Our dairy and brewery customers want to see level, foam and colour inside a closed tank without opening it. I'd like us to make a union sight glass: a round window that's welded to the tank for good, and that a fitter can unscrew to change the glass or the seals. Figure on 3,000 a year. It butt-welds to a nozzle of 73 mm stainless pipe with a 2.6 mm wall, mostly on tank sides. I want at least 55 mm of clear view. Ports sit close together, so keep it within 125 mm across, and within 55 mm from the weld end to the outermost face.

The tanks run at up to 6 bar, get a 9 bar water test with the window in place, and are sometimes pulled down to 1 mbar absolute. Inside it sees milk, beer, 2% caustic at 80 °C, 1% nitric acid and steam, anywhere from -10 to 120 °C. Everything is cleaned in place, so there can't be any pocket that holds product, and wetted metal has to be Ra 0.8 or finer.

One person has to service it with one hand tool and no torque wrench, and get the same seal every time. Sealing it should take less than 150 N of pull, and somebody leaning on the tool with 220 N mustn't crack the glass. Nothing loose should drop out of the part he takes off. We're a stainless fittings shop with our own forge, lathes, mills and polishing benches. We don't mould or work glass, so anything of that sort has to be bought in.

---

**1. What the window has to carry**

Pressure acts on the glass out to the seal's outer wall, which ends up at 77 mm diameter. At 6 bar the thrust is 0.6 × π × 38.5² = 2.8 kN, and at the 9 bar test it is 4.2 kN. Full vacuum pulls the other way with about 0.47 kN. The fitter's pull is the other load. On a 335 mm spanner I allow 250 N, which is 84 N m. With no torque wrench, that torque must never reach the glass.

**2. A nut over a threaded collar**

The welded part carries an external thread, and a nut with an inward lip clamps the glass against it. The alternative is a threaded ring screwed into a cup in front of the glass. With the same thread engagement, that cup would be at least 11 mm deep and would cut off oblique views. With the nut, the glass lies only 5 mm behind the viewing face: a 4 mm lip and a 1 mm gasket.

The thread is the dairy union's round thread, DIN 405 Rd 95 x 1/6. Its coarse, rounded form tolerates dirt and knocks. The next size down, Rd 78, leaves under 3 mm between its root and the pipe's 67.8 mm bore, too little for a seal and glass. The next size up, Rd 110, with the same nut wall, needs 127 mm across and breaks the 125 mm limit. Rd 95 gives a 112 mm nut.

Full threads overlap by 11.3 mm, or 2.7 turns. The lead angle is 0.83°, far below the friction angle, so the nut holds its setting.

**3. A metal stop sets the squeeze**

If the fitter's feel set the seal, one window could leak and the next could crack. So the collar's end face runs onto a flat face in the nut, steel to steel. After first contact with the seal, the stop comes 0.94 mm later, about 80° of turn.

- I estimate 1.4 kN of seal force and 15 N m to reach the stop. That is 45 N on the spanner.
- A full pull puts the remaining 69 N m into the stop. At a friction of 0.15 the effective lever is about 14.5 mm, so the stop sees 4.8 kN. The glass sees none of it.
- Thread load is then 4.8 + 1.4 = 6.2 kN, and at most 10.4 kN with the 9 bar test on top. The vents in section 6 take 32 mm out of the thread's round. Over half the engaged height at the root, that is 10,400 / ((π × 90.5 − 32) × 11.3 / 2) = 7.3 MPa.

**4. A seal meant to leave no pocket**

A closed O-ring groove would hold product behind its inner lip. The seat is therefore open to the bore, and the rubber itself forms the wetted corner. A 70 x 4 ring is 78 mm outside and is pushed into a 77 mm seat, so it stays there during fitting and is already backed by the wall that pressure drives it against.

The gap at the cord's centre is 3.06 mm, a squeeze of 24%. The ring fills about 90% of the seat, and the open side leaves room for swelling. A thick cord also forgives tolerances: a ±0.2 mm stack shifts the squeeze by 5 points on a 4 mm cord, against 10 on a 2 mm one.

Vacuum draws the ring inward with about 0.1 MPa × 3.1 mm = 0.3 N/mm. The seat's floor deepens outward at 4°, so the squeeze of about 6 N/mm wedges the ring outward with 0.4 N/mm, and friction adds to that.

**5. Glass that steel never clamps**

The disc is toughened borosilicate, 80 x 12 mm. Taken as simply supported at 77 mm, its stress is 1.2 × 0.6 × (38.5/12)² = 7.4 MPa at 6 bar. A 10 mm disc would reach 10.7 MPa, over the 10 MPa I allow in service.

The 81 mm recess leaves 0.5 mm round the edge. At the stop, 0.4 mm remains between the glass and the land behind it. The glass (±0.1), gasket (±0.05) and two turned depths (±0.025 each) can use up 0.2 mm of that, so at least 0.2 mm is left.

On the dry side a PTFE gasket lets the nut slide without turning or scoring the glass. It is 83 mm across and lies in an 84 mm undercut behind an 81 mm mouth, so it comes away with the nut and cannot drop out.

**6. The nut's lip, slots and vents**

The opening is 65 mm. Seal force plus the test load is 5.6 kN, or 21 N per mm round the lip's root at 84 mm. With a 5.6 mm arm on a 4 mm lip, bending is 6 × 21 × 5.6 / 4² = about 44 MPa, far below the yield of 304.

Four slots, 11 mm wide and 4 mm deep, take a hook spanner DIN 1810 A 110-115. At a quarter turn apart, one is always in reach. They leave 4 mm of wall over the thread relief.

Four vents are there in case someone undoes the nut under pressure. Without them, whatever passes the lifted seal could escape only through the greased thread, with under 0.4 mm of play at its crests, and pressure could stay behind the nut to the last turn. Each vent is 8 mm across and cuts through the nut's thread, midway between two slots, from the relief to the end that faces the tank. Outside the male thread they leave about 60 mm² in all, and 6 mm of wall stays behind them, narrowing to 1.5 mm where the nut's end is chamfered. The seal should lift after about 80° of turn, while the full 2.7 turns of thread still hold. If the 6 bar then reaches out to the thread, it pushes with 0.6 × π × 47.5² = 4.3 kN, well under the 10.4 kN in section 3.

**7. Making the pieces**

- **Weld male part, 316L.** It is wetted and welded, which calls for the low-carbon, acid-resistant grade. It starts as a closed-die forged ring. Welding a pipe neck to a collar would add a joint in the wetted bore. Collar face, thread, recess and seat are cut in one chucking, because their depths set the squeeze.
- **Slotted nut, 304.** It stays dry. Cut from solid, a 112 x 27 mm slug weighs 2.1 kg for a nut of about 0.65 kg, so at 3,000 a year a forged ring pays in metal and turning time. A 7 mm relief gives the threading tool 1.65 pitches to run out. The slots are open at both ends, so a cutter passes straight through. An 8 mm end mill plunges the vents from the thread's end and stops 1 mm short of the stop face; their edges are deburred, so that they don't score the male thread.
- **Flat gasket, PTFE.** It is turned and parted off sintered tube.
- **Bought:** the glass disc, ground to ±0.1 mm on diameter and thickness, and the food-grade EPDM O-ring, 80 Shore A.

Both steel parts are polished and passivated.

**8. Assembly**

1. Lay the nut on its viewing face, bow the gasket and tuck it into the undercut.
2. Lay the glass on the gasket.
3. Push the seal ring into the male part's seat.
4. Grease the thread and stop face, screw the parts together by hand, then tighten to the stop.
5. Leak-test and dry.

For welding, glass and both seals come out. On the tank, the glass goes into the male part's recess and the nut follows with its gasket.

**9. Check against the brief**

- Weld end 73 x 2.6 mm: met, 73 mm outside and 67.8 mm bore.
- Clear view 55 mm: met, 65 mm.
- Within 125 mm across: met, 112 mm.
- Within 55 mm long: met, 45.5 mm.
- 6 bar: met by calculation, with the glass at 7.4 MPa against the 10 MPa I allow. Tightness is to be tested, at 9 bar too.
- 9 bar test: not shown yet for the glass. It sees 11 MPa, over my service limit, so the glassmaker must confirm a limit for short tests, or the disc must be thicker.
- 1 mbar absolute: to be tested. The margin on the ring is 0.4 against 0.3 N/mm before friction, but only at nominal squeeze. At 17% the wedging force drops to 0.3 N/mm or less and friction has to hold the ring. The test must cover that case; if the ring shifts, the seat's floor must be steeper.
- -10 to 120 °C and cleaning fluids: materials chosen for them; seal life and creep of the PTFE, which would ease the squeeze, to be tested.
- No pocket: to be tested. I expect the squeezed rubber to end within about 0.3 mm of flush with the bore.
- Ra 0.8: met, specified on the bore and seat.
- One person, one hand tool: to be tested. The spanner turns the nut; glass, gasket and ring must come out by hand.
- Under 150 N to seal: about 45 N estimated, to be tested.
- 220 N on the tool: met by calculation up to 250 N, as the stop takes all beyond the first 45 N.
- Same seal every time: met by the stop, within a band. The stack alone gives 18.5 to 28.5%; with the ring's own tolerance I estimate 17 to 31%.
- Nothing drops from the removed part: met for the gasket, which is captive, but missed for the glass. Nothing holds the glass once the nut is off: it should rest in the male part's recess on a side wall, but needs a hand under it on a downward-facing port. Before release, a holder has to be worked out for the recess that grips the 134 g disc facing any way, wet or dry, yet lets it out by hand; both are to be tested. Whatever holds it must leave gaps round the edge, or it would seal there and cut off the nut's vents.
- 3,000 a year: suits forged blanks and two-chucking turning.

Besides the loose glass, these weak spots stay open. A replacement glass must be ground to the same ±0.1 mm, since its thickness sets the squeeze; our customers must be asked whether they can stock such discs. Stainless on stainless can gall, so the thread needs food-grade grease; repeated tightening has to show that this is enough, or one part needs another alloy. Nothing stops someone unscrewing the nut under pressure, so the tank must be vented and drained first. If that is forgotten, the nut's vents are there to blow off towards the tank once the seal lifts, while the thread still holds; before release, this is to be tested at 6 bar. The model doesn't have the holder for the glass yet. The neck does not butt flush to 70 x 2 mm dairy tube.

design.py (build123d, millimetres) builds the pieces and their assembly, and ends with product, the parts list, where each made piece names the folder of its shop programs. Its other words: bodies: what moves as one, the first standing still; joins: how the copies of a body hold; joints: a tree, each at 0 in the pose drawn; holds_by: the pair that keeps a setting, or hand, or load; flexible: thin and springy; stops: copies that meet at the end of a range; order: each copy with the way it comes from, and how far; show: about six seconds of the product at work; comes_out: pulls right out; part_of: the larger machine; yearly: how many are made in a year; spec: the ratings, loads, sizes and flows of such a product; tolerances: datums, sizes and fits that matter, by piece.

FILE: design.py
from math import pi, radians, tan

from build123d import *


# Round thread DIN 405 Rd 95 x 1/6, drawn plain at its major diameter
THREAD_D = 95
PITCH = 25.4 / 6
FLANK_PLAY = 0.3  # on the diameter, taken off the male thread
MALE_MINOR_D = THREAD_D - PITCH - FLANK_PLAY
NUT_MINOR_D = THREAD_D - 0.9 * PITCH
NUT_MAJOR_D = THREAD_D + 0.1 * PITCH

EDGE_BREAK = 0.3
LEAD_IN = 0.5  # where the glass enters the nut and the male part

# Slotted nut; its slots take a hook spanner DIN 1810 A 110-115
NUT_D = 112
NUT_H = 27
NUT_CHAMFER = 4.5  # the same on the viewing side
MOUTH_CHAMFER = 2
SLOTS = 4
SLOT_W = 11
SLOT_DEPTH = 4
VENTS = 4  # through the thread; they blow off towards the tank if the nut is undone under pressure
VENT_D = 8
VENT_AT = 46  # radius that their centres lie on
VENT_FLOOR = 1  # over the stop face, which the cutter must not touch
WINDOW_D = 65
WINDOW_CHAMFER = 1.5
LIP_T = 4  # under the gasket
STOP_H = 2.5  # of the face that the collar tightens against, over the lip
UNDERCUT_D = 84  # keeps the gasket captive and centred in the nut
UNDERCUT_W = 1.3
RELIEF_D = 96
RELIEF_W = 7

# Glass disc DIN 7080, and the flat gasket on its dry side
GLASS_D = 80
GLASS_T = 12
GLASS_TOLERANCE = 0.1  # either way, on both sizes as ground
GLASS_CHAMFER = 0.5
GASKET_D = 83  # with room to grow in the undercut when hot
GASKET_ID = 66.5
GASKET_T = 1

# O-ring of pale food-grade EPDM, 80 Shore A, drawn free; squeezed 24% at the stop, it spreads flush with the bore
SEAL_ID = 70
SEAL_CORD = 4

# Weld male part; its neck is welded into a vessel's wall, or to a nozzle of DN65 pipe, ISO 4200 73 x 2.6
NECK_D = 73
NECK_WALL = 2.6
NECK_FILLET = 2
MALE_H = 39
COLLAR_H = 20.5
COLLAR_CHAMFER = 2.2
SHOULDER_SLOPE = 20
RECESS_D = 81  # round the glass, here and in the nut
GLASS_GAP = 0.4  # between glass and steel at the stop
SEAT_D = 77  # grips the seal's outside and backs it against pressure
SEAT_DISH = 4  # the floor deepens outward, which keeps the seal on that wall under vacuum
SEAT_FILLET = 0.4
SEAT_EDGE = 0.2
GLAND_H = 3.2  # from the glass to the seat's floor, at its wall

BORE_D = NECK_D - 2 * NECK_WALL
SHOULDER_D = THREAD_D - 2 * COLLAR_CHAMFER
NECK_ROOT = COLLAR_H + (SHOULDER_D - NECK_D) / 2 * tan(radians(SHOULDER_SLOPE))
DISH = tan(radians(SEAT_DISH))

# Heights in the tightened union
STOP_Z = LIP_T + STOP_H
GLASS_Z = LIP_T + GASKET_T
WET_Z = GLASS_Z + GLASS_T
SEAL_Z = WET_Z + GLAND_H - SEAL_CORD / 2 * (1 + DISH)
TOP_Z = STOP_Z + MALE_H

# Depths from the collar's face
RECESS_DEPTH = WET_Z + GLASS_GAP - STOP_Z
SEAT_DEPTH = WET_Z + GLAND_H - STOP_Z
BORE_FOOT = SEAT_DEPTH - (SEAT_D - BORE_D) / 2 * DISH

UNSCREWED = 5 * 360
TIGHTENING_NM = 84  # a full pull on the hook spanner; 15 squeeze the seal, and the stop takes the rest
WORKING_BAR = 6
THRUST = round(WORKING_BAR / 10 * pi * (SEAT_D / 2) ** 2)  # newtons on the glass
ON_BASE = (Align.CENTER, Align.CENTER, Align.MIN)


def rim(builder, diameter, z):
    """The circular edge of that diameter at that height."""
    circles = builder.edges().filter_by(GeomType.CIRCLE)
    return [e for e in circles if abs(2 * e.radius - diameter) + abs(e.arc_center.Z - z) < 0.01]


def make_slotted_nut():
    with BuildPart() as nut:
        Cylinder(NUT_D / 2, NUT_H, align=ON_BASE)
        chamfer(nut.edges().filter_by(GeomType.CIRCLE), NUT_CHAMFER)
        # Thread down to the stop face, glass pocket and viewing opening
        with Locations((0, 0, NUT_H)):
            Hole(THREAD_D / 2, NUT_H - STOP_Z)
            Hole(RECESS_D / 2, NUT_H - LIP_T)
            Hole(WINDOW_D / 2)
        # Thread relief and gasket undercut
        with Locations((0, 0, STOP_Z)):
            Cylinder(RELIEF_D / 2, RELIEF_W, align=ON_BASE, mode=Mode.SUBTRACT)
        with Locations((0, 0, LIP_T)):
            Cylinder(UNDERCUT_D / 2, UNDERCUT_W, align=ON_BASE, mode=Mode.SUBTRACT)
        chamfer(rim(nut, THREAD_D, NUT_H), MOUTH_CHAMFER)
        chamfer(rim(nut, RECESS_D, STOP_Z), LEAD_IN)
        chamfer(rim(nut, WINDOW_D, 0), WINDOW_CHAMFER)
        chamfer(rim(nut, WINDOW_D, LIP_T), EDGE_BREAK)
        # Spanner slots
        with BuildSketch():
            with PolarLocations(NUT_D / 2, SLOTS):
                Rectangle(2 * SLOT_DEPTH, SLOT_W)
        extrude(amount=NUT_H, mode=Mode.SUBTRACT)
        # Vents, midway between the slots and open towards the tank
        with BuildSketch(Plane.XY.offset(STOP_Z + VENT_FLOOR)):
            with PolarLocations(VENT_AT, VENTS, start_angle=180 / SLOTS):
                Circle(VENT_D / 2)
        extrude(amount=NUT_H, mode=Mode.SUBTRACT)
    return nut.part


def make_weld_male_part():
    with BuildPart() as male:
        # Threaded collar, sloping shoulder and weld neck
        with BuildSketch(Plane.XZ):
            Polygon(
                (BORE_D / 2, 0),
                (SHOULDER_D / 2, 0),
                (THREAD_D / 2, COLLAR_CHAMFER),
                (THREAD_D / 2, COLLAR_H - COLLAR_CHAMFER),
                (SHOULDER_D / 2, COLLAR_H),
                (NECK_D / 2, NECK_ROOT),
                (NECK_D / 2, MALE_H),
                (BORE_D / 2, MALE_H),
                align=None,
            )
        revolve(axis=Axis.Z)
        fillet(rim(male, NECK_D, NECK_ROOT), NECK_FILLET)
        # Glass recess, and the seal's seat, which is open to the bore for cleaning
        with BuildSketch(Plane.XZ):
            Polygon(
                (0, 0),
                (RECESS_D / 2, 0),
                (RECESS_D / 2, RECESS_DEPTH),
                (SEAT_D / 2, RECESS_DEPTH),
                (SEAT_D / 2, SEAT_DEPTH),
                (BORE_D / 2, BORE_FOOT),
                (0, BORE_FOOT),
                align=None,
            )
        revolve(axis=Axis.Z, mode=Mode.SUBTRACT)
        fillet(rim(male, SEAT_D, SEAT_DEPTH), SEAT_FILLET)
        fillet(rim(male, SEAT_D, RECESS_DEPTH), SEAT_EDGE)
        chamfer(rim(male, RECESS_D, 0), LEAD_IN)
        weld_end = rim(male, NECK_D, MALE_H) + rim(male, BORE_D, MALE_H)
        chamfer(weld_end + rim(male, BORE_D, BORE_FOOT), EDGE_BREAK)
    return male.part


def make_flat_gasket():
    with BuildPart() as gasket:
        with BuildSketch():
            Circle(GASKET_D / 2)
            Circle(GASKET_ID / 2, mode=Mode.SUBTRACT)
        extrude(amount=GASKET_T)
    return gasket.part


def make_glass_disc():
    with BuildPart() as glass:
        Cylinder(GLASS_D / 2, GLASS_T, align=ON_BASE)
        chamfer(glass.edges().filter_by(GeomType.CIRCLE), GLASS_CHAMFER)
    return glass.part


def make_seal_ring():
    with BuildPart() as seal:
        Torus((SEAL_ID + SEAL_CORD) / 2, SEAL_CORD / 2)
    return seal.part


if __name__ == "__main__":
    assembly = Compound(children=[
        Location((0, 0, 0)) * make_slotted_nut(),  # Slotted nut-1
        Location((0, 0, LIP_T)) * make_flat_gasket(),  # Flat gasket-1
        Location((0, 0, GLASS_Z)) * make_glass_disc(),  # Glass disc-1
        Location((0, 0, SEAL_Z)) * make_seal_ring(),  # Seal ring-1
        Location((0, 0, STOP_Z)) * make_weld_male_part(),  # Weld male part-1
    ])

product = {
    "name": "Stainless union sight glass DN65, weld end",
    "yearly": 3000,
    "part_of": "process vessel",
    "pieces": {
        "Slotted nut": {
            "folder": "slotted_nut", "material": "stainless steel 304", "finish": "polished stainless steel",
            "threads": [{"male": False, "d": THREAD_D, "pitch": PITCH,
                         "from": [0, 0, NUT_H], "to": [0, 0, STOP_Z + RELIEF_W]}],
        },
        "Weld male part": {
            "folder": "weld_male_part", "material": "stainless steel 316L", "finish": "polished stainless steel",
            "threads": [{"male": True, "d": THREAD_D, "pitch": PITCH, "from": [0, 0, 0], "to": [0, 0, COLLAR_H]}],
        },
        "Flat gasket": {"folder": "flat_gasket", "material": "PTFE", "finish": "white plastic", "flexible": True},
        "Glass disc": {
            "bought": f"toughened sight glass disc DIN 7080 {GLASS_D} x {GLASS_T}, ground to +-{GLASS_TOLERANCE}",
            "material": "borosilicate glass 3.3", "finish": "#b4c4bd clear glass", "grams": 134,
        },
        "Seal ring": {
            "bought": f"ORING {SEAL_ID}x{SEAL_CORD}",
            "material": "rubber EPDM", "finish": "light grey rubber",
        },
    },
    "bodies": {
        "nut": ["Slotted nut-1", "Flat gasket-1", "Glass disc-1"],
        "neck": ["Weld male part-1", "Seal ring-1"],
    },
    "joins": [
        ["Seal ring-1", "Weld male part-1", "press"],  # 1 larger than its seat, it stays until it is picked out
        ["Glass disc-1", "Flat gasket-1", "rests"],  # clamped while the union is tight, it lifts out once it is open
    ],
    "joints": [{
        "name": "union", "type": "screw", "on": "nut", "moves": "neck", "at": [0, 0, STOP_Z], "axis": [0, 0, 1],
        "pitch": PITCH, "range": [0, UNSCREWED], "comes_out": True, "holds_by": ["Seal ring-1", "Glass disc-1"],
    }],
    # The collar's face meets the nut's stop face, metal to metal
    "stops": [{"joint": "union", "at": 0, "between": ["Weld male part-1", "Slotted nut-1"]}],
    "order": [
        {"put": ["Slotted nut-1"]},
        {"put": ["Flat gasket-1"], "from": [0, 0, 1], "travel": NUT_H},  # bowed, and tucked into the undercut
        {"put": ["Glass disc-1"], "from": [0, 0, 1], "travel": NUT_H},
        {"group": "neck", "steps": [
            {"put": ["Weld male part-1"]},
            {"put": ["Seal ring-1"], "from": [0, 0, -1], "travel": NUT_H},
        ]},
        {"put": ["@neck"], "from": [0, 0, 1], "travel": NUT_H},
    ],
    "show": [{"move": {"union": UNSCREWED}, "seconds": 3}, {"move": {"union": 0}, "seconds": 3}],
    "tolerances": {
        "Weld male part": {
            "general": "ISO 2768-mK",
            "datums": [[(RECESS_D + SHOULDER_D) / 4, 0, 0], [RECESS_D / 2, 0, RECESS_DEPTH / 2]],
            "features": [
                {"at": [BORE_D / 2, 0, NECK_ROOT], "size": "H11", "ra": 0.8},
                {"at": [NECK_D / 2, 0, (NECK_ROOT + MALE_H) / 2], "size": "h11"},
                {"at": [RECESS_D / 2, 0, RECESS_DEPTH / 2], "size": "H11"},
                {"at": [SEAT_D / 2, 0, (RECESS_DEPTH + SEAT_DEPTH) / 2], "size": "H11", "ra": 0.8},
                # The seat's dished floor is cut by the same tool as this land, to the same band and finish
                {"at": [(SEAT_D + RECESS_D) / 4, 0, RECESS_DEPTH], "place": 0.025, "ra": 0.8},
            ],
        },
        "Slotted nut": {
            "general": "ISO 2768-mK",
            "datums": [[(UNDERCUT_D + SHOULDER_D) / 4, 0, STOP_Z], [WINDOW_D / 2, 0, LIP_T / 2]],
            "features": [
                {"at": [RECESS_D / 2, 0, (LIP_T + UNDERCUT_W + STOP_Z - LEAD_IN) / 2], "size": "H11"},
                {"at": [(GASKET_ID + GLASS_D) / 4, 0, LIP_T], "place": 0.025},
            ],
        },
        "Flat gasket": {
            "general": "ISO 2768-mK",
            "datums": [[(GASKET_ID + GASKET_D) / 4, 0, 0]],
            "features": [{"at": [(GASKET_ID + GASKET_D) / 4, 0, GASKET_T], "place": 0.05}],
        },
    },
    "spec": {
        "size": [NUT_D, NUT_D, TOP_Z],
        "grams": 1280,
        "bar": WORKING_BAR,
        "mbar": 1,
        "range_c": [-10, 120],
        "celsius": [-10, 120],
        "mates": [["Weld male part-1", f"weld end {NECK_D}", [0, 0, TOP_Z], [0, 0, 1]]],
        "vacuum": ["Weld male part-1", "Seal ring-1", "Glass disc-1"],
        "wetted": ["Weld male part-1", "Seal ring-1", "Glass disc-1"],
        "meets": ["water", "milk", "beer", "steam", "2% caustic soda", "1% nitric acid"],
        "loads": [
            {"in": "Weld male part-1", "bar": WORKING_BAR},
            {"joint": "union", "newton_metres": TIGHTENING_NM},
            {"on": "Glass disc-1", "newtons": THRUST, "way": [0, 0, -1], "at": [0, 0, WET_Z]},
        ],
    },
}
